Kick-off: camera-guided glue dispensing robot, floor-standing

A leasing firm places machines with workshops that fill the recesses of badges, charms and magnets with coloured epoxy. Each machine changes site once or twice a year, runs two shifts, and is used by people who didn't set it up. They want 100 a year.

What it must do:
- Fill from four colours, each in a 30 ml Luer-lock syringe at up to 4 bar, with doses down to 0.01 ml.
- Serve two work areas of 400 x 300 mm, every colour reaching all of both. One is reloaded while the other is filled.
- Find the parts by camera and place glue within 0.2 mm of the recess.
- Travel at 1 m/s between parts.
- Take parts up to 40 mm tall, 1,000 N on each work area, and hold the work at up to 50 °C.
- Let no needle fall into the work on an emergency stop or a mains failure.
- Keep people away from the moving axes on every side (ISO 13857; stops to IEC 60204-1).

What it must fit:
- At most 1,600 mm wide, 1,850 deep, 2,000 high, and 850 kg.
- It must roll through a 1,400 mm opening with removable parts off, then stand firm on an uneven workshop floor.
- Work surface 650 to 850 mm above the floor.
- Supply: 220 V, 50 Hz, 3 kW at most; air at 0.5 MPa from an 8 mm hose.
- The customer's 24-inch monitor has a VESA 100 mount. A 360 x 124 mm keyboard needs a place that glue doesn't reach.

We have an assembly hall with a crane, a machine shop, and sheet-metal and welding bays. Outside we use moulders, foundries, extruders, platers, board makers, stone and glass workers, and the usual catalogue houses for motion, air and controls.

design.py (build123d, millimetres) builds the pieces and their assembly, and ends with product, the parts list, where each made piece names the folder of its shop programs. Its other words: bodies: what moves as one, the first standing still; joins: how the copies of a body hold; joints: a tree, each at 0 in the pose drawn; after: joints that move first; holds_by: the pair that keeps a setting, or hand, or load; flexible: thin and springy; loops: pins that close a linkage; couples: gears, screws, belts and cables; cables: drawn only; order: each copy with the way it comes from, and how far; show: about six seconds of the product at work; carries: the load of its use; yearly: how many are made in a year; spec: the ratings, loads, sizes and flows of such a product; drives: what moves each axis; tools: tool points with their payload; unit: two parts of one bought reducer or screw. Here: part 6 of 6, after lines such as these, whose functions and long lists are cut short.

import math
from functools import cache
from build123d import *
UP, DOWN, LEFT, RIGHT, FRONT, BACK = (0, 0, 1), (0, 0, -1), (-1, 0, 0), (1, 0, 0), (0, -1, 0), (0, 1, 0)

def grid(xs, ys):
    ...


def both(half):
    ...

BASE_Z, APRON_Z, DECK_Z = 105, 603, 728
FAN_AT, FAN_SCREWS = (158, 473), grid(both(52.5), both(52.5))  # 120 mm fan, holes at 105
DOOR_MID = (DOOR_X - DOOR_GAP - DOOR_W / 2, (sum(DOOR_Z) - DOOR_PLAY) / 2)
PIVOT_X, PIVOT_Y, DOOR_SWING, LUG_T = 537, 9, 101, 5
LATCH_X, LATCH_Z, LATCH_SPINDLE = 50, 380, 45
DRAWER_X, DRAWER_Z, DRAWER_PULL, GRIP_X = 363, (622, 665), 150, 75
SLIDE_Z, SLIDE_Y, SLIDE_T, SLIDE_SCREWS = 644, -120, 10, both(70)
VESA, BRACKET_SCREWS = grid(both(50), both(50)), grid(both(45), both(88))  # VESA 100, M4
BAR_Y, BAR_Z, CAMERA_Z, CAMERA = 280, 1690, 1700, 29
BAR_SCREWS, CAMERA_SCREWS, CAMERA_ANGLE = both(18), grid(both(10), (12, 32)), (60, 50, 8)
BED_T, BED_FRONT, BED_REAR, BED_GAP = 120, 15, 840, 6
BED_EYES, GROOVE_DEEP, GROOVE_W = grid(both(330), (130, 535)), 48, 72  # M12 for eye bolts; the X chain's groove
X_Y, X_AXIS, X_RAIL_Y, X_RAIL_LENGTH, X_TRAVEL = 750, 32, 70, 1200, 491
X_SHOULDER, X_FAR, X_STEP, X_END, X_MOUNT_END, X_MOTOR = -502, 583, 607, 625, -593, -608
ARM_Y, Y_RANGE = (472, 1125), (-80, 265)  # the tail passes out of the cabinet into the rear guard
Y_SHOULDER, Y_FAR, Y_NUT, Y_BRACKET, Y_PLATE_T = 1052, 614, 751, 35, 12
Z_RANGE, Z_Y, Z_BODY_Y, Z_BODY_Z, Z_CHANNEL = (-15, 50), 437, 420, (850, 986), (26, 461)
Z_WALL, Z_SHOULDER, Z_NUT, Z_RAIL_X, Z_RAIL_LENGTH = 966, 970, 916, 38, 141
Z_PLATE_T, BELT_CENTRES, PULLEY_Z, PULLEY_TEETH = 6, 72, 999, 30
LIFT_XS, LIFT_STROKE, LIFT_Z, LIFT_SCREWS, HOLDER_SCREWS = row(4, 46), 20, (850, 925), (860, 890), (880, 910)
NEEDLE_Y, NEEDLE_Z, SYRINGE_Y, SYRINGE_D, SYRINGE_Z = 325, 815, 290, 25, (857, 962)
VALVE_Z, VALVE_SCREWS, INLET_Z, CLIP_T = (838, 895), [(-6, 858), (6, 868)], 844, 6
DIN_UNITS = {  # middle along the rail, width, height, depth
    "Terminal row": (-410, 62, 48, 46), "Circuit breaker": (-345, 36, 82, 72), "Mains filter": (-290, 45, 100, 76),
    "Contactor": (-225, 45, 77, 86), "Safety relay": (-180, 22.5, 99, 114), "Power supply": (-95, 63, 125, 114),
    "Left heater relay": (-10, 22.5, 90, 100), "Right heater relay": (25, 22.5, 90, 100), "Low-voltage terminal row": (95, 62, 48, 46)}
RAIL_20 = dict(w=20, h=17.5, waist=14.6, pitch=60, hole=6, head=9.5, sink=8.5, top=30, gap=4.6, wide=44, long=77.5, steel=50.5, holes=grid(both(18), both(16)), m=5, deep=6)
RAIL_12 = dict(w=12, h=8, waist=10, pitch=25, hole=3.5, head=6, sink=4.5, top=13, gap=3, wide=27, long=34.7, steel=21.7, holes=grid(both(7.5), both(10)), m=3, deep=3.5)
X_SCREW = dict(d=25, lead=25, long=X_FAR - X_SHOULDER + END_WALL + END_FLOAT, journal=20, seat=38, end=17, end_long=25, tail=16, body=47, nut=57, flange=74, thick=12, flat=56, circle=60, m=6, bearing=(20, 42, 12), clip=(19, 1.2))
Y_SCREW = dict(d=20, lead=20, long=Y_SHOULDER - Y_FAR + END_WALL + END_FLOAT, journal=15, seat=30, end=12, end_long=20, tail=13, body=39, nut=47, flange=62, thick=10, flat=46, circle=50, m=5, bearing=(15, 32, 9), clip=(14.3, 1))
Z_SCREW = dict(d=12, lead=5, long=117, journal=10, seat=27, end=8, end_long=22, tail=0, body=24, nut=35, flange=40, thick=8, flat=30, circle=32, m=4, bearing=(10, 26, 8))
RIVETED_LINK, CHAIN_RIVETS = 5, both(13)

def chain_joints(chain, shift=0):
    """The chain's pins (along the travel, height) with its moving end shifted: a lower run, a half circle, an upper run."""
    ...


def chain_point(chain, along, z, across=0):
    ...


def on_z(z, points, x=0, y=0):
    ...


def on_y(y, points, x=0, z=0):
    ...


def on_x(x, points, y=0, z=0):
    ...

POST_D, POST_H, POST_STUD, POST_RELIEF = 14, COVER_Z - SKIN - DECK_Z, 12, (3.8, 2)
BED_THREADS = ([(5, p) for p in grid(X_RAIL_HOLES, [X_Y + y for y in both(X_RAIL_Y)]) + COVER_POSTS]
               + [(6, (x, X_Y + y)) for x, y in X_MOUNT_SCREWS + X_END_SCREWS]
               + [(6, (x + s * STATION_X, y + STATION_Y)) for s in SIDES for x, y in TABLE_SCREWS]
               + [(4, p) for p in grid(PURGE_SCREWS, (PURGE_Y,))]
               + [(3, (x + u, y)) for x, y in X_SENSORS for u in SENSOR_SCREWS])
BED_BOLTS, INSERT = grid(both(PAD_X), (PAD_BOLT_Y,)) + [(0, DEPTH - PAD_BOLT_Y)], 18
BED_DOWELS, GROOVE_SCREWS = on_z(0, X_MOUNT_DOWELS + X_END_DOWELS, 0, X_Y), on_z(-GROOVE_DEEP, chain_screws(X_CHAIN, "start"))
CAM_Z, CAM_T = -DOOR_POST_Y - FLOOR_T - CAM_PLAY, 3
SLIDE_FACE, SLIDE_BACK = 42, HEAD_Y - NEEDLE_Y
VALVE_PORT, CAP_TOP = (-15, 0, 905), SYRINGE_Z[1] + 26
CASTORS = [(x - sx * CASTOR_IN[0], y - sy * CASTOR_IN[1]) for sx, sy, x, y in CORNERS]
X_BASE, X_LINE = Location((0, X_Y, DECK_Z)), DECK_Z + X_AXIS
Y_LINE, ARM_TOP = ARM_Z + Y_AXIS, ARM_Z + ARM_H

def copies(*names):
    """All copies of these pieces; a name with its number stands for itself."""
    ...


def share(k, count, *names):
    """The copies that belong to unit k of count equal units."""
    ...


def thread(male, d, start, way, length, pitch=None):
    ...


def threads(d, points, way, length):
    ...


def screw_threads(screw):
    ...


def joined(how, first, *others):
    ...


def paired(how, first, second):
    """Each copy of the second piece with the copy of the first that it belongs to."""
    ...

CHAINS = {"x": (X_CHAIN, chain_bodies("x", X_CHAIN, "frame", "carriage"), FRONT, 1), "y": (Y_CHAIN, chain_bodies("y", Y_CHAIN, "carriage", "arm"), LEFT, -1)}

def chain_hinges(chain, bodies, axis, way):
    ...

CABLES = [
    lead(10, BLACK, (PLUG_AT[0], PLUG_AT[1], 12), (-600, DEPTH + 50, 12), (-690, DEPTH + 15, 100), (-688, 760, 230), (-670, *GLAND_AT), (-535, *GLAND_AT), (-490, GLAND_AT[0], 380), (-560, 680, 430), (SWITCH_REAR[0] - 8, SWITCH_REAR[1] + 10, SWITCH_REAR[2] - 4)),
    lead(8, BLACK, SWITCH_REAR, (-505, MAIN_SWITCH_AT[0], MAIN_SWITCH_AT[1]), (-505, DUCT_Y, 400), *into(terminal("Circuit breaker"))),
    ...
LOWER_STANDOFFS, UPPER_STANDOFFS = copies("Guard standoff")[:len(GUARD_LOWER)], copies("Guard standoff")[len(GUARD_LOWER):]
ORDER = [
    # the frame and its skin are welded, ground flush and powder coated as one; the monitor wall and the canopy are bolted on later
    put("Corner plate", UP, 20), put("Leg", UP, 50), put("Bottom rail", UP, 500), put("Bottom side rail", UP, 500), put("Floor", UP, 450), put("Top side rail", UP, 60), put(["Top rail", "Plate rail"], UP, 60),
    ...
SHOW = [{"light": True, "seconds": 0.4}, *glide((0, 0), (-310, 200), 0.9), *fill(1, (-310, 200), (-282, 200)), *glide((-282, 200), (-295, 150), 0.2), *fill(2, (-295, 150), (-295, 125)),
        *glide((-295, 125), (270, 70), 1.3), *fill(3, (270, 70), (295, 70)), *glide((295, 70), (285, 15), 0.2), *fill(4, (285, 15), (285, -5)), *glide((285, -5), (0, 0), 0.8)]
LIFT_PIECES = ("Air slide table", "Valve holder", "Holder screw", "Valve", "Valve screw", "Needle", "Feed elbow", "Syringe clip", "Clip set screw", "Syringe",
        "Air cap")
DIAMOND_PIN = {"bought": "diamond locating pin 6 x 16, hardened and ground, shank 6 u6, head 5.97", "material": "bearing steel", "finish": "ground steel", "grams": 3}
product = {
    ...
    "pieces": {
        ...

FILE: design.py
        "Rear panel": {"folder": "rear_panel", "material": "steel DC01", "finish": "#e9e8e1 paint"},
        "Niche": {"folder": "niche", "material": "steel DC01", "finish": "#e9e8e1 paint"},
        "Apron": {"folder": "apron", "material": "steel DC01", "finish": "#e9e8e1 paint"},
        "Apron floor": {"folder": "apron_floor", "material": "steel DC01", "finish": "#e9e8e1 paint"},
        "Drawer web": {"folder": "drawer_web", "material": "steel DC01", "finish": "#e9e8e1 paint"},
        "Trough stay": {"folder": "trough_stay", "material": "steel DC01", "finish": "#e9e8e1 paint"},
        "Trough": {"folder": "trough", "material": "steel DC01", "finish": "#e9e8e1 paint"},
        "Trough plate": {"folder": "trough_plate", "material": "acrylic", "finish": "#0d0e10 plastic"},
        "Ledge": {"folder": "ledge", "material": "steel DC01", "finish": "#e9e8e1 paint"},
        "Left liner": {"folder": "left_liner", "material": "steel DC01", "finish": "#e9e8e1 paint"},
        "Right liner": {"folder": "right_liner", "material": "steel DC01", "finish": "#e9e8e1 paint"},
        "Monitor wall": {"folder": "monitor_wall", "material": "steel DC01", "finish": "#e9e8e1 paint"},
        "Wall washer": {"bought": "heavy washer DIN 7349 M5, 5.3 x 15 x 2", "material": "steel", "finish": "zinc steel", "grams": 2.4},
        "Wall screw": {"bought": "ISO4762 M5x10"},
        "Canopy": {"folder": "canopy", "material": "steel DC01", "finish": "#e9e8e1 paint"},
        "Canopy foot": {"folder": "canopy_foot", "material": "mild steel S235", "finish": "#e9e8e1 paint"},
        "Canopy washer": {"bought": "heavy washer DIN 6340 M8, 8.4 x 23 x 4", "material": "steel", "finish": "blackened steel", "grams": 11},
        "Canopy screw": {"bought": "ISO4762 M8x25"},
        "Roof": {"folder": "roof", "material": "steel DC01", "finish": "#e9e8e1 paint"},
        "Light carrier": {"folder": "light_carrier", "material": "steel DC01", "finish": "#e9e8e1 paint"},
        "Camera bar": {"folder": "camera_bar", "material": "mild steel S235", "finish": "#e9e8e1 paint"},
        "Long strip": {"folder": "long_strip", "material": "steel DC01", "finish": "#e9e8e1 paint"},
        "Short strip": {"folder": "short_strip", "material": "steel DC01", "finish": "#e9e8e1 paint"},
        "Hatch nut": {"bought": "CLINCH M4"},
        "Service cover nut": {"bought": "CLINCH M4"},
        "Regulator nut": {"bought": "CLINCH M4"},
        "Junction nut": {"bought": "CLINCH M4"},
        "Key plate nut": {"bought": "CLINCH M4"},
        "Panel nut": {"bought": "CLINCH M3"},
        "Housing nut": {"bought": "CLINCH M4"},
        "Plate nut": {"bought": "CLINCH M4"},
        "Dump valve nut": {"bought": "CLINCH M3"},
        "Rear cover nut": {"bought": "CLINCH M4"},
        "Earth nut": {"bought": "self-clinching nut M4 for stainless sheet, hardened, hole 5.4", "material": "stainless steel 420", "finish": "stainless steel", "grams": 0.6, "threads": [thread(False, 4, (0, 0, 2), DOWN, 2.9)]},
        "Lip nut": {"bought": "CLINCH M4"},
        "Foot": {"bought": "levelling foot M20 x 106, base 110, 1500 kg", "material": "steel", "finish": "chrome", "grams": 1350, "threads": [thread(True, 20, (0, 0, 46), UP, 104)]},
        "Foot pad": {"bought": "levelling foot M20 x 106, base 110, 1500 kg", "material": "rubber", "finish": "#f08a2c plastic", "grams": 105},
        "Foot nut": {"bought": "ISO4035 M20"},
        "Castor plate": {"bought": "heavy-duty swivel castor bracket, top plate 100 x 85, 500 kg", "material": "steel", "finish": "zinc steel", "grams": 260},
        "Castor fork": {"bought": "heavy-duty swivel castor bracket, top plate 100 x 85, 500 kg", "material": "steel", "finish": "black paint", "grams": 400},
        "Castor wheel": {"bought": "heavy-duty cast nylon wheel 75 x 44 with bearing sleeve, 500 kg", "material": "PA6", "finish": "black plastic", "grams": 210},
        "Castor axle": {"bought": "ISO4762 M8x65"},
        "Castor axle nut": {"bought": "ISO7040 M8"},
        "Castor screw": {"bought": "ISO4762 M8x16"},
        "Electrical plate": {"folder": "electrical_plate", "material": "galvanised steel DX51D", "finish": "zinc steel"},
        "Plate top screw": {"bought": "ISO4762 M5x8"},
        "Plate foot screw": {"bought": "ISO4762 M4x6"},
        "X servo drive": {"bought": "AC servo drive 220 V 750 W with safe torque off, quick stop and dynamic brake", "material": "PC-ABS V0", "finish": "#2b2d31 plastic", "grams": 1300},
        "Y servo drive": {"bought": "AC servo drive 220 V 400 W with safe torque off, quick stop and dynamic brake", "material": "PC-ABS V0", "finish": "#2b2d31 plastic", "grams": 900},
        "Z servo drive": {"bought": "AC servo drive 220 V 200 W with safe torque off, quick stop, dynamic brake and brake output", "material": "PC-ABS V0", "finish": "#2b2d31 plastic", "grams": 900},
        "Motion controller": {"bought": "four-axis motion controller 24 V 10 W, Ethernet, 32 inputs, 16 outputs", "material": "steel", "finish": "#3a5f8f paint", "grams": 600},
        "Drive screw": {"bought": "ISO4762 M4x8"},
        "Dump valve": {"bought": "direct-acting pneumatic solenoid valve 3/2, G1/8, 24 V 3 W, closed at rest, with push-in fittings and silencer", "material": "aluminium", "finish": "aluminium", "grams": 130},
        "Dump valve screw": {"bought": "ISO4762 M3x25"},
        "IO board": {"folder": "io_board", "material": "FR4", "finish": "green plastic"},
        "IO standoff": {"bought": "STANDOFF M3x8"},
        "IO screw": {"bought": "ISO7380 M3x6"},
        "DIN rail": {"bought": "top-hat rail EN 60715 35 x 7.5, 640 long", "material": "steel", "finish": "zinc steel", "grams": 230},
        "DIN rail screw": {"bought": "ISO7380 M4x6"},
        "Terminal row": {"bought": "ten rail terminal blocks 4 mm2, 32 A, five of them with fuses of 2 to 4 A, and ten earth terminals", "material": "PA6 V0", "finish": "grey plastic", "grams": 110},
        "Circuit breaker": {"bought": "two-pole residual-current circuit breaker C16, 30 mA, type F, 230 V", "material": "PA6 V0", "finish": "white plastic", "grams": 230},
        "Mains filter": {"bought": "mains filter 250 V 16 A for top-hat rail", "material": "PA6 V0", "finish": "aluminium", "grams": 420},
        "Contactor": {"bought": "contactor 18 A, coil 24 V, with mirror contact", "material": "PA6 V0", "finish": "dark grey plastic", "grams": 490},
        "Safety relay": {"bought": "two-channel safety relay 24 V with manual reset, two instant contacts and two delayed by 0.5 s", "material": "PA6 V0", "finish": "yellow plastic", "grams": 190},
        "Power supply": {"bought": "rail power supply 230 V to 24 V 10 A 240 W", "material": "PA6 V0", "finish": "aluminium", "grams": 1000},
        "Left heater relay": {"bought": "solid-state relay 230 V 10 A for top-hat rail", "material": "PA6 V0", "finish": "black plastic", "grams": 200},
        "Right heater relay": {"bought": "solid-state relay 230 V 10 A for top-hat rail", "material": "PA6 V0", "finish": "black plastic", "grams": 200},
        "Low-voltage terminal row": {"bought": "ten fused rail terminal blocks 2.5 mm2, 24 V", "material": "PA6 V0", "finish": "blue plastic", "grams": 110},
        "Earth tag": {"bought": "ring terminal M4 for 2.5 mm2 earth wire", "material": "copper", "finish": "tin", "grams": 2},
        "Earth washer": {"bought": "serrated lock washer DIN 6798 A, M4", "material": "spring steel", "finish": "zinc steel", "grams": 0.14},
        "Earth screw": {"bought": "ISO4762 M4x6"},
        "Computer": {"bought": "fanless industrial PC 230 V 120 W with two camera ports", "material": "aluminium 6063", "finish": "#2b2d31 paint", "grams": 3600},
        "Computer screw": {"bought": "ISO4762 M4x6"},
        "Fan": {"bought": "fan 120 x 25, 24 V 4 W", "material": "PBT-GF30", "finish": "black plastic", "grams": 160, "threads": threads(4, on_z(0, FAN_SCREWS), UP, 12)},
        "Fan guard": {"bought": "fan guard 120 with filter mat", "material": "ABS", "finish": "black plastic", "grams": 60},
        "Fan screw": {"bought": "ISO4762 M4x16"},
        "Filter regulator": {"bought": "relieving air filter regulator G1/4 with gauge, pressure switch 24 V and push-in fittings, inlet 8 mm, 0.05 to 0.85 MPa", "material": "zinc", "finish": "#25272b paint", "grams": 360},
        "Syringe regulator": {"bought": "relieving precision air regulator G1/8 with gauge and push-in fittings, 0.01 to 0.4 MPa", "material": "zinc", "finish": "#25272b paint", "grams": 220},
        "Regulator screw": {"bought": "ISO4762 M4x6"},
        "Main switch": {"bought": "two-pole main switch 230 V 25 A, 22 mm, with earth terminal", "material": "PA6", "finish": "#b3261e plastic", "grams": 120, "threads": [thread(True, 22, (0, 0, 0), DOWN, 14, 1)]},
        "Main switch nut": {"bought": "hex lock nut M22x1", "material": "brass", "finish": "nickel", "grams": 6.4, "threads": [thread(False, 22, (0, 0, 0), UP, 3, 1)]},
        "Gland": {"bought": "cable gland M20x1.5 with strain relief, cord 10", "material": "PA6", "finish": "black plastic", "grams": 12, "threads": [thread(True, 20, (0, 0, 0), DOWN, 10, 1.5)]},
        "Gland nut": {"bought": "hex lock nut M20x1.5", "material": "brass", "finish": "nickel", "grams": 4.7, "threads": [thread(False, 20, (0, 0, 0), UP, 3, 1.5)]},
        "Mains plug": {"bought": "three-pin mains plug 250 V 16 A with earth", "material": "PVC", "finish": "black plastic", "grams": 60},
        "Junction": {"bought": "plug-in distributor for 14 push buttons, 24 V", "material": "PA6 V0", "finish": "green plastic", "grams": 60},
        "Junction screw": {"bought": "ISO4762 M4x8"},
        "Bed": {"bought": "granite surface plate 1280 x 825 x 120, grade 0, with threaded inserts and dowel bushes", "material": "granite", "finish": "#101114 plastic", "grams": 354000, "threads": [thread(False, m, (*p, 0), DOWN, INSERT) for m, p in BED_THREADS] + threads(4, GROOVE_SCREWS, DOWN, INSERT) + threads(12, on_z(0, BED_EYES), DOWN, 30) + threads(12, on_z(-BED_T, BED_BOLTS), UP, 30)},
        "Bed leveller": {"bought": "ball levelling washer 29 x 58 x 16, 100 kN", "material": "alloy steel 42CrMo4", "finish": "zinc steel", "grams": 230},
        "Bed washer": {"bought": "heavy washer DIN 6340 M12, 13 x 35 x 5", "material": "steel", "finish": "blackened steel", "grams": 33},
        "Bed bolt": {"bought": "ISO4762 M12x60"},
        "Bed dowel": {"bought": "ISO2338 6x16"},
        "Bed diamond pin": DIAMOND_PIN,
        "X rail": {"bought": "profile rail and carriages 20, standard, 1200 long, 17.8 kN", "material": "bearing steel", "finish": "ground steel", "grams": 2650},
        "X guide block": {"bought": "profile rail and carriages 20, standard, 1200 long, 17.8 kN", "material": "bearing steel", "finish": "ground steel", "grams": 300, "threads": threads(RAIL_20["m"], on_z(RAIL_20["top"], RAIL_20["holes"]), DOWN, RAIL_20["deep"])},
        "X rail screw": {"bought": "ISO4762 M5x20"},
        "X ball screw": {"bought": "ball screw and nut 25 x 25, C5, thread 1090 long, 16.6 kN", "material": "bearing steel", "finish": "bright steel", "grams": 4060, "threads": screw_threads(X_SCREW)},
        "X ball nut": {"bought": "ball screw and nut 25 x 25, C5, thread 1090 long, 16.6 kN", "material": "bearing steel", "finish": "grey steel", "grams": 650, "threads": [thread(False, X_SCREW["d"], (0, 0, -X_SCREW["thick"]), UP, X_SCREW["nut"], X_SCREW["lead"])]},
        "X nut screw": {"bought": "ISO4762 M6x25"},
        "X thrust bearing inner ring": {"bought": "angular contact ball bearing 7004-2RZ, 20 x 42 x 12, matched pair", "material": "bearing steel", "finish": "ground steel", "grams": 20},
        "X floating bearing inner ring": {"bought": "deep groove ball bearing 6004-2RS, 20 x 42 x 12", "material": "bearing steel", "finish": "ground steel", "grams": 20},
        "X thrust bearing outer ring": {"bought": "angular contact ball bearing 7004-2RZ, 20 x 42 x 12, matched pair", "material": "bearing steel", "finish": "ground steel", "grams": 48},
        "X floating bearing outer ring": {"bought": "deep groove ball bearing 6004-2RS, 20 x 42 x 12", "material": "bearing steel", "finish": "ground steel", "grams": 48},
        "X bearing shim": {"bought": "housing shim 30 x 42, from a set of 0.3 to 0.8", "material": "spring steel", "finish": "bright steel", "grams": 2.6},
        "X lock nut": {"bought": "precision bearing lock nut M20x1", "material": "steel", "finish": "blackened steel", "grams": 34, "threads": [thread(False, 20, (0, 0, 0), UP, X_SCREW["seat"] - 2 * X_SCREW["bearing"][2] - 1, 1)]},
        "X circlip": {"bought": "shaft circlip DIN 471 20 x 1.2, groove 19 x 1.3", "material": "spring steel", "finish": "blackened steel", "grams": 1.3},
        "X servo": {"bought": "AC servo motor 220 V 750 W, 2.39 N m, 3000 rpm, 17-bit encoder, flange 80", "material": "aluminium", "finish": "#26282c paint", "grams": 2016},
        "X servo rotor": {"bought": "AC servo motor 220 V 750 W, 2.39 N m, 3000 rpm, 17-bit encoder, flange 80", "material": "steel", "finish": "bright steel", "grams": 784},
        "X limit sensor": {"bought": "inductive proximity sensor 28 x 12 x 8, 24 V, side sensing, 4 mm on all metals", "material": "PBT-GF30", "finish": "#e0a020 plastic", "grams": 15},
        "X sensor screw": {"bought": "ISO4762 M3x10"},
        "X mount": {"folder": "x_mount", "material": "aluminium 6061-T6", "finish": "aluminium"},
        "X end block": {"folder": "x_end_block", "material": "aluminium 6061-T6", "finish": "aluminium"},
        "X mount screw": {"bought": "ISO4762 M6x50"},
        "X bearing cap": {"folder": "x_bearing_cap", "material": "aluminium 6061-T6", "finish": "aluminium"},
        "X cap screw": {"bought": "ISO4762 M4x14"},
        "X buffer": {"bought": "buffer ring 27 x 48 x 20", "material": "rubber NBR", "finish": "black rubber", "grams": 30},
        "X nut bracket": {"folder": "x_nut_bracket", "material": "aluminium 6061-T6", "finish": "aluminium"},
        "X coupling": {"bought": "double disc coupling 40 x 50 with clamp hubs, bores 17 and 19, 8 N m", "material": "aluminium", "finish": "aluminium", "grams": 130},
        "X motor plate": {"folder": "x_motor_plate", "material": "aluminium 6061-T6", "finish": "aluminium"},
        "X plate dowel": {"bought": "ISO2338 6x16"},
        "X plate diamond pin": DIAMOND_PIN,
        "X plate screw": {"bought": "ISO4762 M5x16"},
        "X motor screw": {"bought": "ISO4762 M6x20"},
        "Saddle": {"folder": "saddle", "material": "aluminium 6061-T6", "finish": "aluminium"},
        "X block screw": {"bought": "ISO4762 M5x30"},
        "X bracket screw": {"bought": "ISO4762 M5x12"},
        "Saddle dowel": {"bought": "ISO2338 6x16"},
        "Saddle diamond pin": DIAMOND_PIN,
        "X chain arm": {"folder": "x_chain_arm", "material": "steel DC01", "finish": "zinc steel"},
        "X chain arm screw": {"bought": "ISO7380 M4x10"},
        "X chain anchor": {"bought": "cable drag chain 16 x 50 with dividers, R55, pitch 30", "material": "PA6-GF30", "finish": "black plastic", "grams": 10},
        "X chain link": {"bought": "cable drag chain 16 x 50 with dividers, R55, pitch 30", "material": "PA6-GF30", "finish": "black plastic", "grams": 10},
        "X chain end": {"bought": "cable drag chain 16 x 50 with dividers, R55, pitch 30", "material": "PA6-GF30", "finish": "black plastic", "grams": 10},
        "X anchor screw": {"bought": "ISO7380 M4x10"},
        "X chain end screw": {"bought": "ISO7380 M4x8"},
        "X anchor tie": {"bought": "releasable nylon cable tie, 4.8 wide, 150 long", "material": "PA6", "finish": "black plastic", "grams": 1},
        "X end tie": {"bought": "releasable nylon cable tie, 4.8 wide, 150 long", "material": "PA6", "finish": "black plastic", "grams": 1},
        "X cover strip": {"folder": "x_cover_strip", "material": "stainless steel 304", "finish": "stainless steel"},
        "X strip screw": {"bought": "ISO7380 M4x8"},
        "Cover post": {"folder": "cover_post", "material": "free-cutting steel 11SMnPb30", "finish": "zinc steel", "threads": [thread(True, 5, (0, 0, -POST_STUD), UP, POST_STUD - POST_RELIEF[1]), thread(False, 5, (0, 0, POST_H), DOWN, 12)]},
        "X cover": {"folder": "x_cover", "material": "stainless steel 304", "finish": "stainless steel"},
        "X cover screw": {"bought": "ISO7380 M5x10"},

        "Bridge": {"folder": "bridge", "material": "aluminium 6061-T6", "finish": "aluminium"},
        "Bridge screw": {"bought": "ISO4762 M5x20"},
        "Harness tray": {"folder": "harness_tray", "material": "galvanised steel DX51D", "finish": "zinc steel"},
        "Harness tray screw": {"bought": "ISO7380 M3x8"},
        "Arm": {"folder": "arm", "material": "aluminium 6063-T6", "finish": "#7d8490 anodised"},
        "Y rail": {"bought": "profile rail and carriages 20, standard, 555 long, 17.8 kN", "material": "bearing steel", "finish": "ground steel", "grams": 1230},
        "Y guide block": {"bought": "profile rail and carriages 20, standard, 555 long, 17.8 kN", "material": "bearing steel", "finish": "ground steel", "grams": 300, "threads": threads(RAIL_20["m"], on_z(RAIL_20["top"], RAIL_20["holes"]), DOWN, RAIL_20["deep"])},
        "Y rail screw": {"bought": "ISO4762 M5x20"},
        "Y ball screw": {"bought": "ball screw and nut 20 x 20, C5, thread 443 long, 11.1 kN", "material": "bearing steel", "finish": "bright steel", "grams": 1080, "threads": screw_threads(Y_SCREW)},
        "Y ball nut": {"bought": "ball screw and nut 20 x 20, C5, thread 443 long, 11.1 kN", "material": "bearing steel", "finish": "grey steel", "grams": 382, "threads": [thread(False, Y_SCREW["d"], (0, 0, -Y_SCREW["thick"]), UP, Y_SCREW["nut"], Y_SCREW["lead"])]},
        "Y nut screw": {"bought": "ISO4762 M5x20"},
        "Y thrust bearing inner ring": {"bought": "angular contact ball bearing 7002-2RZ, 15 x 32 x 9, matched pair", "material": "bearing steel", "finish": "ground steel", "grams": 9},
        "Y floating bearing inner ring": {"bought": "deep groove ball bearing 6002-2RS, 15 x 32 x 9", "material": "bearing steel", "finish": "ground steel", "grams": 9},
        "Y thrust bearing outer ring": {"bought": "angular contact ball bearing 7002-2RZ, 15 x 32 x 9, matched pair", "material": "bearing steel", "finish": "ground steel", "grams": 21},
        "Y floating bearing outer ring": {"bought": "deep groove ball bearing 6002-2RS, 15 x 32 x 9", "material": "bearing steel", "finish": "ground steel", "grams": 21},
        "Y bearing shim": {"bought": "housing shim 22 x 32, from a set of 0.3 to 0.8", "material": "spring steel", "finish": "bright steel", "grams": 1.6},
        "Y lock nut": {"bought": "precision bearing lock nut M15x1", "material": "steel", "finish": "blackened steel", "grams": 15, "threads": [thread(False, 15, (0, 0, 0), UP, Y_SCREW["seat"] - 2 * Y_SCREW["bearing"][2] - 1, 1)]},
        "Y circlip": {"bought": "shaft circlip DIN 471 15 x 1, groove 14.3 x 1.1", "material": "spring steel", "finish": "blackened steel", "grams": 0.7},
        "Y servo": {"bought": "AC servo motor 220 V 400 W, 1.27 N m, 3000 rpm, 17-bit encoder, flange 60", "material": "aluminium", "finish": "#26282c paint", "grams": 1008},
        "Y servo rotor": {"bought": "AC servo motor 220 V 400 W, 1.27 N m, 3000 rpm, 17-bit encoder, flange 60", "material": "steel", "finish": "bright steel", "grams": 392},
        "Y limit sensor": {"bought": "inductive proximity sensor 28 x 12 x 8, 24 V, side sensing, 4 mm on all metals", "material": "PBT-GF30", "finish": "#e0a020 plastic", "grams": 15},
        "Y sensor screw": {"bought": "ISO4762 M3x10"},
        "Y block screw": {"bought": "ISO4762 M5x16"},
        "Y nut bracket": {"folder": "y_nut_bracket", "material": "aluminium 6061-T6", "finish": "aluminium"},
        "Y bracket screw": {"bought": "ISO4762 M5x20"},
        "Y fixed block": {"folder": "y_fixed_block", "material": "aluminium 6061-T6", "finish": "aluminium"},
        "Y end block": {"folder": "y_end_block", "material": "aluminium 6061-T6", "finish": "aluminium"},
        "Y support screw": {"bought": "ISO4762 M6x16"},
        "Y support dowel": {"bought": "ISO2338 6x16"},
        "Y support diamond pin": DIAMOND_PIN,
        "Y bearing cap": {"folder": "y_bearing_cap", "material": "aluminium 6061-T6", "finish": "aluminium"},
        "Y cap screw": {"bought": "ISO4762 M4x14"},
        "Y buffer": {"bought": "buffer ring 22 x 40 x 20", "material": "rubber NBR", "finish": "black rubber", "grams": 21},
        "Y coupling": {"bought": "double disc coupling 32 x 42 with clamp hubs, bores 12 and 14, 4 N m", "material": "aluminium", "finish": "aluminium", "grams": 70},
        "Y motor plate": {"folder": "y_motor_plate", "material": "aluminium 6061-T6", "finish": "aluminium"},
        "Y plate dowel": {"bought": "ISO2338 6x16"},
        "Y plate diamond pin": DIAMOND_PIN,
        "Y plate screw": {"bought": "ISO4762 M5x16"},
        "Y motor screw": {"bought": "ISO4762 M5x16"},
        "Valve island": {"bought": "air valve island, eight solenoid valves 24 V 0.5 W, with six sensor inputs", "material": "aluminium", "finish": "light grey plastic", "grams": 420},
        "Island screw": {"bought": "ISO4762 M4x12"},
        "Arm cover": {"folder": "arm_cover", "material": "steel DC01", "finish": "#e9e8e1 paint"},
        "Cover trim": {"bought": "edge grommet strip for 1.5 mm sheet, 173 long", "material": "rubber EPDM", "finish": "black rubber", "grams": 2},
        "Arm cover screw": {"bought": "ISO7380 M4x8"},
        "Y chain arm": {"folder": "y_chain_arm", "material": "steel DC01", "finish": "black paint"},
        "Y chain arm screw": {"bought": "ISO7380 M4x12"},
        "Y chain anchor": {"bought": "cable drag chain 18 x 50 with dividers, R55, pitch 36", "material": "PA6-GF30", "finish": "black plastic", "grams": 12},
        "Y chain link": {"bought": "cable drag chain 18 x 50 with dividers, R55, pitch 36", "material": "PA6-GF30", "finish": "black plastic", "grams": 12},
        "Y chain rivet": {"bought": "cable drag chain 18 x 50 with dividers, R55, pitch 36", "material": "steel", "finish": "nickel", "grams": 0.4},
        "Y chain end": {"bought": "cable drag chain 18 x 50 with dividers, R55, pitch 36", "material": "PA6-GF30", "finish": "black plastic", "grams": 12},
        "Y anchor screw": {"bought": "ISO7380 M4x8"},
        "Y chain end screw": {"bought": "ISO7380 M4x8"},
        "Y anchor tie": {"bought": "releasable nylon cable tie, 4.8 wide, 150 long", "material": "PA6", "finish": "black plastic", "grams": 1},
        "Y end tie": {"bought": "releasable nylon cable tie, 4.8 wide, 150 long", "material": "PA6", "finish": "black plastic", "grams": 1},
        "Z body": {"folder": "z_body", "material": "aluminium 6061-T6", "finish": "aluminium"},
        "Nose dowel": {"bought": "ISO2338 6x16"},
        "Nose diamond pin": DIAMOND_PIN,
        "Nose screw": {"bought": "ISO4762 M5x25"},
        "Z rail": {"bought": "profile rail and carriages miniature 12, standard, 141 long, 2.84 kN", "material": "bearing steel", "finish": "ground steel", "grams": 92},
        "Z guide block": {"bought": "profile rail and carriages miniature 12, standard, 141 long, 2.84 kN", "material": "bearing steel", "finish": "ground steel", "grams": 34, "threads": threads(RAIL_12["m"], on_z(RAIL_12["top"], RAIL_12["holes"]), DOWN, RAIL_12["deep"])},
        "Z rail screw": {"bought": "ISO4762 M3x10"},
        "Z ball screw": {"bought": "ball screw and nut 12 x 5, C5, thread 117 long, 6.5 kN", "material": "bearing steel", "finish": "bright steel", "grams": 124, "threads": screw_threads(Z_SCREW)},
        "Z ball nut": {"bought": "ball screw and nut 12 x 5, C5, thread 117 long, 6.5 kN", "material": "bearing steel", "finish": "grey steel", "grams": 110, "threads": [thread(False, Z_SCREW["d"], (0, 0, -Z_SCREW["thick"]), UP, Z_SCREW["nut"], Z_SCREW["lead"])]},
        "Z nut screw": {"bought": "ISO4762 M4x16"},
        "Z thrust bearing inner ring": {"bought": "angular contact ball bearing 7000-2RZ, 10 x 26 x 8, matched pair", "material": "bearing steel", "finish": "ground steel", "grams": 6},
        "Z thrust bearing outer ring": {"bought": "angular contact ball bearing 7000-2RZ, 10 x 26 x 8, matched pair", "material": "bearing steel", "finish": "ground steel", "grams": 13},
        "Z bearing shim": {"bought": "housing shim 19 x 26, from a set of 0.3 to 0.8", "material": "spring steel", "finish": "bright steel", "grams": 0.9},
        "Z lock nut": {"bought": "precision bearing lock nut M10x1", "material": "steel", "finish": "blackened steel", "grams": 10, "threads": [thread(False, 10, (0, 0, 0), UP, Z_SCREW["seat"] - 2 * Z_SCREW["bearing"][2] - 1, 1)]},
        "Z servo": {"bought": "AC servo motor 220 V 200 W, 0.64 N m, 3000 rpm, 17-bit encoder, spring brake 24 V, flange 60", "material": "aluminium", "finish": "#26282c paint", "grams": 1044},
        "Z servo rotor": {"bought": "AC servo motor 220 V 200 W, 0.64 N m, 3000 rpm, 17-bit encoder, spring brake 24 V, flange 60", "material": "steel", "finish": "bright steel", "grams": 406},
        "Z limit sensor": {"bought": "inductive proximity sensor 28 x 12 x 8, 24 V, top sensing, 2 mm on all metals", "material": "PBT-GF30", "finish": "#e0a020 plastic", "grams": 15},
        "Z sensor screw": {"bought": "ISO4762 M3x10"},
        "Z nut bracket": {"folder": "z_nut_bracket", "material": "aluminium 6061-T6", "finish": "aluminium"},
        "Z buffer": {"bought": "buffer ring 14 x 24 x 8", "material": "rubber NBR", "finish": "black rubber", "grams": 3},
        "Z foot": {"folder": "z_foot", "material": "steel DC01", "finish": "zinc steel"},
        "Z foot screw": {"bought": "ISO7380 M4x10"},
        "Z motor plate": {"folder": "z_motor_plate", "material": "aluminium 6061-T6", "finish": "aluminium"},
        "Z plate screw": {"bought": "ISO4762 M5x16"},
        "Z motor screw": {"bought": "ISO4762 M5x25"},
        "Z motor washer": {"bought": "ISO7089 M5"},
        "Z motor nut": {"bought": "ISO7040 M5"},
        "Screw pulley": {"bought": "timing pulley HTD 3M, 30 teeth, 9 mm belt, bore 8", "material": "aluminium 6061", "finish": "aluminium", "grams": 24, "threads": threads(4, [(12, 0, 3.75)], LEFT, 8)},
        "Screw pulley set screw": {"bought": "ISO4026 M4x8"},
        "Motor pulley": {"bought": "timing pulley HTD 3M, 30 teeth, 9 mm belt, bore 14", "material": "aluminium 6061", "finish": "aluminium", "grams": 24, "threads": threads(4, [(12, 0, 3.75)], LEFT, 5)},
        "Motor pulley set screw": {"bought": "ISO4026 M4x5"},
        "Z belt": {"bought": "timing belt HTD 3M, 9 wide, endless, 234 long, 78 teeth", "material": "rubber", "finish": "black rubber", "grams": 5, "flexible": True},
        "Z cheek": {"folder": "z_cheek", "material": "steel DC01", "finish": "#e9e8e1 paint"},
        "Cheek trim": {"bought": "edge grommet strip for 1.5 mm sheet, 176 long", "material": "rubber EPDM", "finish": "black rubber", "grams": 2},
        "Cheek screw": {"bought": "ISO7380 M4x8"},
        "Z hood": {"folder": "z_hood", "material": "steel DC01", "finish": "#e9e8e1 paint"},
        "Hood screw": {"bought": "ISO7380 M3x6"},
        "Head plate": {"folder": "head_plate", "material": "aluminium 6061-T6", "finish": "aluminium"},
        "Z block screw": {"bought": "ISO4762 M3x10"},
        "Z bracket screw": {"bought": "ISO4762 M5x16"},
        "Air slide": {"bought": "guided air cylinder slide, bore 16, stroke 20, with end lock for 100 N, flow restrictors and a two-point cylinder switch 24 V", "material": "aluminium", "finish": "#1b1c1f paint", "grams": 190},
        "Air slide table": {"bought": "guided air cylinder slide, bore 16, stroke 20, with end lock for 100 N, flow restrictors and a two-point cylinder switch 24 V", "material": "aluminium", "finish": "#1b1c1f paint", "grams": 75, "threads": threads(4, on_y(30, grid((0,), HOLDER_SCREWS)), BACK, 5)},
        "Lift sensor": {"bought": "guided air cylinder slide, bore 16, stroke 20, with end lock for 100 N, flow restrictors and a two-point cylinder switch 24 V", "material": "PBT-GF30", "finish": "black plastic", "grams": 2},
        "Air slide screw": {"bought": "ISO4762 M4x30"},
        "Valve holder": {"folder": "valve_holder", "material": "aluminium 6061-T6", "finish": "black anodised"},
        "Holder screw": {"bought": "ISO4762 M4x16"},
        "Valve": {"bought": "air-operated needle dispensing valve, 20 mm body, with stroke screw", "material": "stainless steel 304", "finish": "stainless steel", "grams": 190, "threads": threads(5, [(0, -10, INLET_Z)], BACK, 6)},
        "Valve screw": {"bought": "ISO4762 M3x20"},
        "Needle": {"bought": "Luer dispensing needle, 20 gauge", "material": "stainless steel 304", "finish": "brass", "grams": 1},
        "Feed elbow": {"bought": "Luer feed elbow, M5", "material": "stainless steel 304", "finish": "stainless steel", "grams": 14, "threads": [thread(True, 5, (0, -10, INLET_Z), BACK, 5)]},
        "Syringe clip": {"folder": "syringe_clip", "material": "acetal (POM)", "finish": "black plastic"},
        "Clip set screw": {"bought": "ISO4026 M3x6"},
        "Syringe": {"bought": "dispensing syringe barrel 30 ml, Luer lock", "material": "PP", "finish": "#b9c8e6 plastic", "grams": 11},
        "Air cap": {"bought": "bayonet syringe air adapter 30 ml with O-ring and 4 mm push-in fitting", "material": "aluminium", "finish": "aluminium", "grams": 26},
        "Y fitting": {"bought": "push-in Y connector for 4 mm tube", "material": "PBT-GF30", "finish": "black plastic", "grams": 5},
        "Table base": {"folder": "table_base", "material": "phenolic laminate", "finish": "#141517 plastic"},
        "Heater": {"bought": "foil-backed silicone heating mat 230 V 200 W with Pt100 sensor, thermostat and thermal fuse", "material": "silicone", "finish": "#c8552c plastic", "grams": 275},
        "Table plate": {"folder": "table_plate", "material": "aluminium 6061-T6", "finish": "black anodised"},
        "Table screw": {"bought": "ISO4762 M6x25"},
        "Table pin": {"bought": "ISO2338 6x14"},
        "Tray": {"folder": "tray", "material": "aluminium 6061-T6", "finish": "black anodised"},
        "Purge tray": {"folder": "purge_tray", "material": "aluminium 6061-T6", "finish": "aluminium"},
        "Purge tray screw": {"bought": "ISO4762 M4x20"},
        "LED standoff": {"bought": "STANDOFF M3x8"},
        "Grommet": {"bought": "rubber grommet for a 25 mm hole, 25 x 19, 2 mm panel", "material": "rubber", "finish": "black rubber", "grams": 2.6},
        "LED board": {"folder": "led_board", "material": "FR4", "finish": "white plastic"},
        "LED screw": {"bought": "ISO7380 M3x6"},
        "Diffuser": {"folder": "diffuser", "material": "acrylic", "finish": "#dcefff plastic"},
        "Diffuser screw": {"bought": "ISO7380 M5x10"},
        "Camera bracket": {"folder": "camera_bracket", "material": "aluminium 6063-T6", "finish": "aluminium"},
        "Camera bracket screw": {"bought": "ISO4762 M4x12"},
        "Camera": {"bought": "industrial camera 20 megapixels, 1-inch sensor, C-mount, power over Ethernet 3 W", "material": "aluminium", "finish": "#2b2d31 paint", "grams": 90, "threads": threads(3, on_y(CAMERA / 2, CAMERA_SCREWS), FRONT, 5) + [thread(False, 25.4, (0, 0, 0), UP, 5, 0.794)]},
        "Lens": {"bought": "low-distortion lens 25 mm, C-mount", "material": "aluminium", "finish": "black paint", "grams": 70, "threads": [thread(True, 25.4, (0, 0, 0), UP, 4, 0.794)]},
        "Lens glass": {"bought": "low-distortion lens 25 mm, C-mount", "material": "glass", "finish": "clear", "grams": 8},
        "Camera screw": {"bought": "ISO4762 M3x12"},
        "Camera housing": {"folder": "camera_housing", "material": "steel DC01", "finish": "#3c3e43 paint"},
        "Housing screw": {"bought": "ISO7380 M4x6"},
        "Monitor bracket": {"folder": "monitor_bracket", "material": "steel DC01", "finish": "black paint"},
        "Monitor": {"bought": "24-inch monitor 230 V 25 W, VESA 100", "material": "ABS", "finish": "#0c0d10 plastic", "grams": 2900, "threads": threads(4, on_z(0, VESA), UP, 9)},
        "VESA screw": {"bought": "ISO7380 M4x8"},
        "Bracket nut": {"bought": "CLINCH M5"},
        "Monitor bracket screw": {"bought": "ISO7380 M5x8"},
        "Heater panel": {"folder": "heater_panel", "material": "steel DC01", "finish": "#e9e8e1 paint"},
        "Light panel": {"folder": "light_panel", "material": "steel DC01", "finish": "#e9e8e1 paint"},
        "Panel screw": {"bought": "ISO7380 M3x6"},
        "Heater controller": {"bought": "digital temperature controller 48 x 24, 24 V, output for a solid-state relay", "material": "PC V0", "finish": "black plastic", "grams": 90},
        "Pilot lamp": {"bought": "green LED pilot lamp 16 mm, 24 V", "material": "PA6", "finish": "#1f9a55 plastic", "grams": 12, "threads": [thread(True, 16, (0, 0, 0), DOWN, 14, 1)]},
        "Pilot lamp nut": {"bought": "hex lock nut M16x1", "material": "brass", "finish": "nickel", "grams": 2.8, "threads": [thread(False, 16, (0, 0, 0), UP, 3, 1)]},
        "Dimmer": {"bought": "panel LED dimmer with knob, 24 V 4 A", "material": "PA6", "finish": "black plastic", "grams": 35, "threads": [thread(True, 16, (0, 0, 0), DOWN, 14, 1)]},
        "Dimmer nut": {"bought": "hex lock nut M16x1", "material": "brass", "finish": "nickel", "grams": 2.8, "threads": [thread(False, 16, (0, 0, 0), UP, 3, 1)]},
        "Rear cover": {"folder": "rear_cover", "material": "steel DC01", "finish": "#e9e8e1 paint"},
        "Rear cover screw": {"bought": "ISO7380 M4x8"},
        "Rear guard": {"folder": "rear_guard", "material": "PET", "finish": "clear"},  # PETG guard sheet
        "Rear guard end": {"folder": "rear_guard_end", "material": "PET", "finish": "clear"},
        "Guard standoff": {"bought": "STANDOFF M4x8"},
        "Guard sleeve": {"bought": "steel spacer sleeve for M4, 4.3 x 7 x 6", "material": "steel", "finish": "zinc steel", "grams": 1.1},
        "Guard washer": {"bought": "large or penny washer M4, 16 x 1.2, zinc steel", "material": "mild steel", "finish": "zinc steel", "grams": 1.76},
        "Guard screw": {"bought": "ISO4762 M4x8"},
        "Guard post screw": {"bought": "ISO4762 M4x16"},
        "Left key plate": {"folder": "left_key_plate", "material": "stainless steel 304", "finish": "stainless steel"},
        "Right key plate": {"folder": "right_key_plate", "material": "stainless steel 304", "finish": "stainless steel"},
        "Key plate screw": {"bought": "ISO7380 M4x6"},
        "Screen nut": {"bought": "CLINCH M4"},
        "Screen foot nut": {"bought": "CLINCH M4"},
        "Left screen": {"folder": "left_screen", "material": "steel DC01", "finish": "#e9e8e1 paint"},
        "Right screen": {"folder": "right_screen", "material": "steel DC01", "finish": "#e9e8e1 paint"},
        "Screen screw": {"bought": "ISO7380 M4x6"},
        "Left button": {"bought": "flush metal push button 16 mm, 24 V, 1 NO", "material": "stainless steel 304", "finish": "chrome", "grams": 14, "threads": [thread(True, 16, (0, 0, 0), DOWN, 14, 1)]},
        "Left button nut": {"bought": "hex lock nut M16x1", "material": "brass", "finish": "nickel", "grams": 2.8, "threads": [thread(False, 16, (0, 0, 0), UP, 3, 1)]},
        "Right button": {"bought": "flush metal push button 16 mm, 24 V, 1 NO", "material": "stainless steel 304", "finish": "chrome", "grams": 14, "threads": [thread(True, 16, (0, 0, 0), DOWN, 14, 1)]},
        "Right button nut": {"bought": "hex lock nut M16x1", "material": "brass", "finish": "nickel", "grams": 2.8, "threads": [thread(False, 16, (0, 0, 0), UP, 3, 1)]},
        "Stop guard": {"bought": "guard for 22 mm emergency stop button", "material": "PA6", "finish": "#f4e81e plastic", "grams": 22},
        "Stop button": {"bought": "emergency stop button 22 mm, 32 mm head, twist release, 2 NC", "material": "PA6", "finish": "#c4211b plastic", "grams": 55, "threads": [thread(True, 22, (0, 0, 0), DOWN, 16, 1)]},
        "Stop button nut": {"bought": "hex lock nut M22x1", "material": "brass", "finish": "nickel", "grams": 6.4, "threads": [thread(False, 22, (0, 0, 0), UP, 3, 1)]},
        "Left hatch": {"folder": "left_hatch", "material": "steel DC01", "finish": "#55585e paint"},
        "Right hatch": {"folder": "right_hatch", "material": "steel DC01", "finish": "#55585e paint"},
        "Motor box": {"folder": "motor_box", "material": "steel DC01", "finish": "#55585e paint"},
        "Hatch screw": {"bought": "ISO7380 M4x6"},
        "Service cover": {"folder": "service_cover", "material": "steel DC01", "finish": "#55585e paint"},
        "Service cover screw": {"bought": "ISO7380 M4x6"},
        "Door": {"folder": "door", "material": "steel DC01", "finish": "#55585e paint"},
        "Latch door": {"folder": "latch_door", "material": "steel DC01", "finish": "#55585e paint"},
        "Hinge washer": {"bought": "NYLON M6"},
        "Hinge pin": {"bought": "low-head shoulder screw 6 x 5, M5, class 12.9", "material": "alloy steel 42CrMo4", "finish": "blackened steel", "grams": 3.5, "threads": [thread(True, 5, (0, 0, 0), DOWN, LUG_T)]},
        "Latch": {"bought": "swing-handle cabinet lock 33 x 140", "material": "zinc", "finish": "chrome", "grams": 170},
        "Latch handle": {"bought": "swing-handle cabinet lock 33 x 140", "material": "zinc", "finish": "chrome", "grams": 110, "threads": threads(5, [(0, LATCH_SPINDLE, CAM_Z - CAM_T + 0.3)], UP, 10.7)},
        "Latch cam": {"bought": "cam tongue 40 for cabinet locks, 8 mm square", "material": "steel", "finish": "zinc steel", "grams": 19},
        "Cam screw": {"bought": "ISO7380 M5x10"},
        "Door magnet": {"bought": "AlNiCo pot magnet 16 x 18, 15 N", "material": "steel", "finish": "nickel", "grams": 26},
        "Drawer": {"folder": "drawer", "material": "steel DC01", "finish": "#f9922a paint"},
        "Finger lip": {"folder": "finger_lip", "material": "steel DC01", "finish": "#e9e8e1 paint"},
        "Lip screw": {"bought": "ISO7380 M4x6"},
        "Slide channel": {"bought": "ball-bearing drawer slide 27 x 200 with hold-in detent, 150 travel, 15 kg", "material": "steel", "finish": "zinc steel", "grams": 95, "threads": threads(4, on_x(0, grid(SLIDE_SCREWS, (0,))), LEFT, 4)},
        "Slide runner": {"bought": "ball-bearing drawer slide 27 x 200 with hold-in detent, 150 travel, 15 kg", "material": "steel", "finish": "zinc steel", "grams": 70, "threads": threads(4, on_x(-SLIDE_T, grid(SLIDE_SCREWS, (0,))), RIGHT, 5)},
        "Channel screw": {"bought": "ISO7380 M4x6"},
        "Runner screw": {"bought": "ISO7380 M4x6"},
        "Keyboard": {"bought": "wireless keyboard 360 x 124", "material": "ABS", "finish": "black plastic", "grams": 420},
    },
    "bodies": {
        "frame": ["Bed-1"],
        "carriage": copies("X guide block", "X ball nut", "X nut screw", "X nut bracket", "Saddle", "X block screw", "X bracket screw", "Saddle dowel", "Saddle diamond pin", "X chain arm",
        "X chain arm screw", "X chain end", "X chain end screw", "X end tie", "Bridge", "Bridge screw", "Harness tray", "Harness tray screw", "Y guide block", "Y ball nut",
        "Y nut screw", "Y block screw", "Y nut bracket", "Y bracket screw", "Y chain anchor", "Y anchor screw", "Y anchor tie"),
        "arm": copies("Arm", "Y rail", "Y rail screw", "Y thrust bearing outer ring", "Y floating bearing outer ring", "Y bearing shim", "Y servo", "Y limit sensor",
        "Y sensor screw", "Y fixed block", "Y end block", "Y support screw", "Y support dowel", "Y support diamond pin", "Y bearing cap", "Y cap screw", "Y buffer", "Y motor plate", "Y plate dowel", "Y plate diamond pin", "Y plate screw",
        "Y motor screw", "Valve island", "Island screw", "Arm cover", "Cover trim", "Arm cover screw", "Y chain arm", "Y chain arm screw", "Y chain end",
        "Y chain end screw", "Y end tie", "Z body", "Nose dowel", "Nose diamond pin", "Nose screw", "Z rail", "Z rail screw", "Z thrust bearing outer ring", "Z bearing shim",
        "Z servo", "Z limit sensor", "Z sensor screw", "Z buffer", "Z foot", "Z foot screw", "Z motor plate", "Z plate screw", "Z motor screw",
        "Z motor washer", "Z motor nut", "Z belt", "Z cheek", "Cheek trim", "Cheek screw", "Z hood", "Hood screw"),
        "head": copies("Z guide block", "Z ball nut", "Z nut screw", "Z nut bracket", "Head plate", "Z block screw", "Z bracket screw", "Air slide", "Air slide screw",
        "Lift sensor", "Y fitting"),
        "x screw": copies("X ball screw", "X thrust bearing inner ring", "X floating bearing inner ring", "X lock nut", "X circlip", "X servo rotor", "X coupling"),
        "y screw": copies("Y ball screw", "Y thrust bearing inner ring", "Y floating bearing inner ring", "Y lock nut", "Y circlip", "Y servo rotor", "Y coupling"),
        "z screw": copies("Z ball screw", "Z thrust bearing inner ring", "Z lock nut", "Screw pulley", "Screw pulley set screw"),
        "z motor": copies("Z servo rotor", "Motor pulley", "Motor pulley set screw"),
        "drawer": copies("Drawer", "Finger lip", "Lip nut", "Lip screw", "Slide runner", "Runner screw", "Keyboard"),
        **{f"lift {k + 1}": share(k, 4, *LIFT_PIECES) for k in range(4)},
        **{f"castor {k + 1}": share(k, 4, "Castor fork", "Castor wheel", "Castor axle", "Castor axle nut") for k in range(4)},
        "left door": ["Door-1"], "right door": ["Latch door-1", "Latch-1"], "latch": copies("Latch handle", "Latch cam", "Cam screw"),
        **{body: [link] + copies("Y chain rivet") * (body == f"y link {RIVETED_LINK}") for axis in CHAINS for body, link in zip(CHAINS[axis][1][1:], copies(f"{axis.upper()} chain link"))},
    },
    "joins": [
        # MIG welds on the frame; plug and stitch welds on the skin, whose seams and corners are ground flush and rounded 0.5 before the coat
        *[[f"Leg-{leg}", other, "weld"] for leg, plate, rail, side in ((1, 1, 1, 1), (2, 3, 2, 1), (3, 2, 1, 2), (4, 4, 2, 2))
          for other in (f"Corner plate-{plate}", f"Bottom rail-{rail}", f"Bottom side rail-{side}", f"Top side rail-{side}")],
        *joined("weld", "Bottom side rail-3", "Bottom rail"), *joined("weld", "Floor-1", "Bottom rail", "Door post"),
        *joined("weld", "Top side rail-1", "Top rail", "Plate rail", "Wall post-1", "Rear bar"), *joined("weld", "Top side rail-2", "Top rail", "Plate rail", "Wall post-2", "Rear post"),
        *joined("weld", "Top rail-1", "Bed pad-1", "Bed pad-2"), ["Top rail-2", "Bed pad-3", "weld"], *paired("weld", "Wall post", "Post cap"), *joined("weld", "Top rail-1", "Door post", "Hinge lug-3", "Hinge lug-4"),
        *joined("weld", "Front panel-1", "Leg-1", "Leg-3", "Hinge lug-1", "Hinge lug-2", "Apron floor"), *joined("weld", "Rear panel-1", "Bottom rail-2", "Top rail-2"),
        *joined("weld", "Left side-1", "Leg-1", "Leg-2", "Rear bar", "Post cap-1", "Niche", "Apron", "Ledge-1", "Left liner"), *joined("weld", "Right side-1", "Leg-3", "Leg-4", "Rear post", "Post cap-2", "Apron", "Ledge-2", "Right liner"),
        *joined("weld", "Apron floor-1", "Apron", "Drawer web"), *joined("weld", "Trough-1", "Drawer web", "Apron", "Ledge"), *joined("weld", "Trough stay-1", "Trough", "Apron floor"),
        ["Monitor wall-1", "Long strip-2", "weld"],
        *joined("weld", "Canopy-1", "Canopy foot", "Roof", "Light carrier", "Camera bar", "Long strip-1", "Short strip"), ["Left hatch-1", "Motor box-1", "weld"],
        # self-clinching nuts and standoffs
        *[join for pair in (("Rear panel", "Service cover nut"), ("Niche", "Regulator nut"), ("Apron floor", "Junction nut"), ("Ledge", "Key plate nut"), ("Ledge", "Screen foot nut"),
                            ("Monitor wall", "Panel nut"), ("Roof", "Housing nut"), ("Electrical plate", "Plate nut"), ("Electrical plate", "Dump valve nut"),
                            ("Left side", "Rear cover nut"), ("Drawer", "Lip nut")) for join in paired("press", *pair)],
        *[join for k, side in enumerate(("Left side-1", "Right side-1")) for join in joined("press", side, *share(k, 2, "Hatch nut"))],
        *[join for k, wall in enumerate(("Left liner-1", "Right liner-1")) for join in joined("press", wall, *share(k, 2, "Screen nut"))],
        *joined("press", "Monitor bracket-1", "Bracket nut"), *joined("press", "Light carrier-1", "LED standoff"), *joined("press", "Electrical plate-1", "IO standoff"),
        *joined("press", "Rear panel-1", *LOWER_STANDOFFS), *joined("press", "Rear cover-1", *UPPER_STANDOFFS),
        ["X cover-1", "Earth nut-1", "press"], ["Monitor wall-1", "Earth nut-2", "press"],
        *joined("snap", "DIN rail-1", *DIN_UNITS), *joined("snap", "Heater panel-1", "Heater controller"), *paired("snap", "Latch door", "Latch"), *paired("glue", "Door post", "Door magnet"),
        ["Trough-1", "Trough plate-1", "glue"],  # on foam tape, which lets the acrylic grow
        *joined("glue", "Rear guard-1", "Rear guard end"),  # clear two-part acrylic adhesive, along the edges and round the tabs
        *[[f"{a} chain {end}-1", f"{a} {end} tie-1", "tie"] for a in "XY" for end in ("anchor", "end")],
        *paired("glue", "Table plate", "Heater"), *paired("rests", "Table plate", "Tray"), ["Keyboard-1", "Drawer-1", "rests"],
        # dowels are m6 in H7, a light drive fit, drawn at their nominal size
        # of each pair on the axes one is a diamond pin, u6 in H7 and so 0.01 to 0.03 tight, pressed in with its lands square to the line between the two
        *joined("press", "Saddle-1", "Saddle dowel", "Saddle diamond pin"), *joined("press", "Arm-1", "Nose dowel", "Nose diamond pin", "Y plate dowel", "Y plate diamond pin"),
        *joined("press", "Bed-1", "Bed dowel", "Bed diamond pin"), *joined("press", "X mount-1", "X plate dowel", "X plate diamond pin"),
        *[join for k, support in enumerate(("Y end block-1", "Y fixed block-1")) for join in joined("press", support, *share(k, 2, "Y support dowel", "Y support diamond pin"))],
        *paired("press", "Table plate", "Table pin"),
        # the floating bearings sit on k5 journals, drawn at their nominal size
        *[join for a in "XY" for join in (*joined("clamp", f"{a} coupling-1", f"{a} ball screw", f"{a} servo rotor"), *joined("press", f"{a} ball screw-1", f"{a} floating bearing inner ring"),
                                           [f"{a} circlip-1", f"{a} ball screw-1", "snap"], [f"{a} buffer-1", f"{a} bearing cap-1", "glue"], [f"{a} buffer-2", f"{a} end block-1", "glue"])],
        ["Z buffer-1", "Z body-1", "glue"], ["Z buffer-2", "Z foot-1", "glue"],
        *paired("press", "Valve", "Needle"), *paired("press", "Feed elbow", "Syringe"),  # Luer cones, drawn tight by their locking collars
        *paired("press", "Syringe", "Air cap"),  # the O-ring grips in the barrel and the bayonet carries the pressure
    ],
    "joints": [
        # x, y and z run from buffer to buffer; the limit sensors trip before, at x +-486, y -75 and 260, z -14 and 49.
        # The controller slows down to its soft limits. A runaway at 1 m/s, braked from the sensor, squeezes the buffer 7 on X and 6 on Y; unbraked 12 and 11.
        # Metal meets only after 14 on X and 12 on Y, the rails still stand through their blocks, and dowels take the 4.9 and 2.9 kN.
        # Every needle covers both tables within x +-484 and y -45 to 255, and the purge tray at y -65. With its lift down it works at z 40 on a tray, 45 on the bare table.
        {"name": "x", "type": "slide", "on": "frame", "moves": "carriage", "at": [0, X_Y, X_LINE], "axis": RIGHT, "range": both(X_TRAVEL)},
        {"name": "y", "type": "slide", "on": "carriage", "moves": "arm", "at": [0, X_Y, Y_LINE], "axis": FRONT, "range": Y_RANGE},
        {"name": "z", "type": "slide", "on": "arm", "moves": "head", "at": [0, Z_Y, Z_NUT], "axis": DOWN, "range": Z_RANGE},
        *[{"name": f"lift {k + 1}", "type": "slide", "on": "head", "moves": f"lift {k + 1}", "at": [x, NEEDLE_Y + SLIDE_FACE, sum(LIFT_Z) / 2], "axis": DOWN, "range": [0, LIFT_STROKE]} for k, x in enumerate(LIFT_XS)],
        {"name": "x screw", "type": "hinge", "on": "frame", "moves": "x screw", "at": [X_SHOULDER, X_Y, X_LINE], "axis": LEFT},
        {"name": "y screw", "type": "hinge", "on": "arm", "moves": "y screw", "at": [0, Y_SHOULDER, Y_LINE], "axis": FRONT},
        {"name": "z screw", "type": "hinge", "on": "arm", "moves": "z screw", "at": [0, Z_Y, Z_SHOULDER], "axis": UP},
        {"name": "z motor", "type": "hinge", "on": "arm", "moves": "z motor", "at": [0, Z_Y + BELT_CENTRES, Z_BODY_Z[1]], "axis": UP},
        {"name": "drawer", "type": "slide", "on": "frame", "moves": "drawer", "at": [0, SLIDE_Y, SLIDE_Z], "axis": FRONT, "range": [0, DRAWER_PULL]},
        # the lock holds the right door, and that holds the left one's lip; a magnet keeps the left door from drifting
        {"name": "left door", "type": "hinge", "on": "frame", "moves": "left door", "at": [-PIVOT_X, PIVOT_Y, DOOR_MID[1]], "axis": DOWN, "range": [0, DOOR_SWING], "after": {"latch": 90, "right door": 90}},
        {"name": "right door", "type": "hinge", "on": "frame", "moves": "right door", "at": [PIVOT_X, PIVOT_Y, DOOR_MID[1]], "axis": UP, "range": [0, DOOR_SWING], "after": {"latch": 90}},
        {"name": "latch", "type": "hinge", "on": "right door", "moves": "latch", "at": [LATCH_X, 0, LATCH_Z + LATCH_SPINDLE], "axis": FRONT, "range": [0, 90], "holds_by": ["Latch-1", "Latch handle-1"]},
        # each castor swivels; its wheel's own turning is left out
        *[{"name": f"castor {k + 1}", "type": "hinge", "on": "frame", "moves": f"castor {k + 1}", "at": [x, y, BASE_Z], "axis": UP} for k, (x, y) in enumerate(CASTORS)],
        *[hinge for chain in CHAINS.values() for hinge in chain_hinges(*chain)],
    ],
    "loops": [{"between": bodies[-2:], "at": chain_point(chain, *chain_joints(chain)[-2]), "axis": axis} for chain, bodies, axis, way in CHAINS.values()],
    "couples": [
        *[{"follows": f"{a.lower()} screw", "drive": a.lower(), "ratio": 360 / screw["lead"], "between": [f"{a} ball screw-1", f"{a} ball nut-1"], "unit": True} for a, screw in zip("XYZ", (X_SCREW, Y_SCREW, Z_SCREW))],
        {"follows": "z motor", "drive": "z screw", "between": ["Motor pulley-1", "Screw pulley-1"], "belt": "Z belt-1"},
    ],
    "drives": [  # thrust = motor torque x 2 pi x 0.9 / lead, x 0.95 for Z's belt; the lifts have 0.5 MPa on a bore of 16, less the rod when they rise
        # at 5 m/s2, with the screws' inertia, x asks 300 N, y 165 N and z 290 N
        {"joint": "x", "by": ["X servo-1", "X servo rotor-1"], "rated": 540, "peak": 1620, "speed": 1000},
        {"joint": "y", "by": ["Y servo-1", "Y servo rotor-1"], "rated": 355, "peak": 1070, "speed": 1000},
        {"joint": "z", "by": ["Z servo-1", "Z servo rotor-1"], "rated": 680, "peak": 2000, "speed": 250, "brake": True},
        *[{"joint": f"lift {k + 1}", "by": share(k, 4, "Air slide", "Air slide table"), "rated": 85, "peak": 100, "speed": 200} for k in range(4)],
    ],
    "tools": [{"on": f"Needle-{k + 1}", "at": [x, NEEDLE_Y, NEEDLE_Z], "payload_kg": 0.05} for k, x in enumerate(LIFT_XS)],
    "cables": CABLES,
    "order": ORDER,
    "show": SHOW,
    "carries": [{"on": [plate], "newtons": 1000} for plate in copies("Table plate")],
    "spec": {"grams": 850000, "volts": 220, "watts": 3000, "mates": [["Monitor bracket-1", "VESA 100"]],
             "flows": [{"of": "epoxy", "bar": 4, "in": [LIFT_XS[0], SYRINGE_Y, CAP_TOP - 2], "out": [LIFT_XS[0], NEEDLE_Y, NEEDLE_Z + 1], "bore": 0.5}]},
}
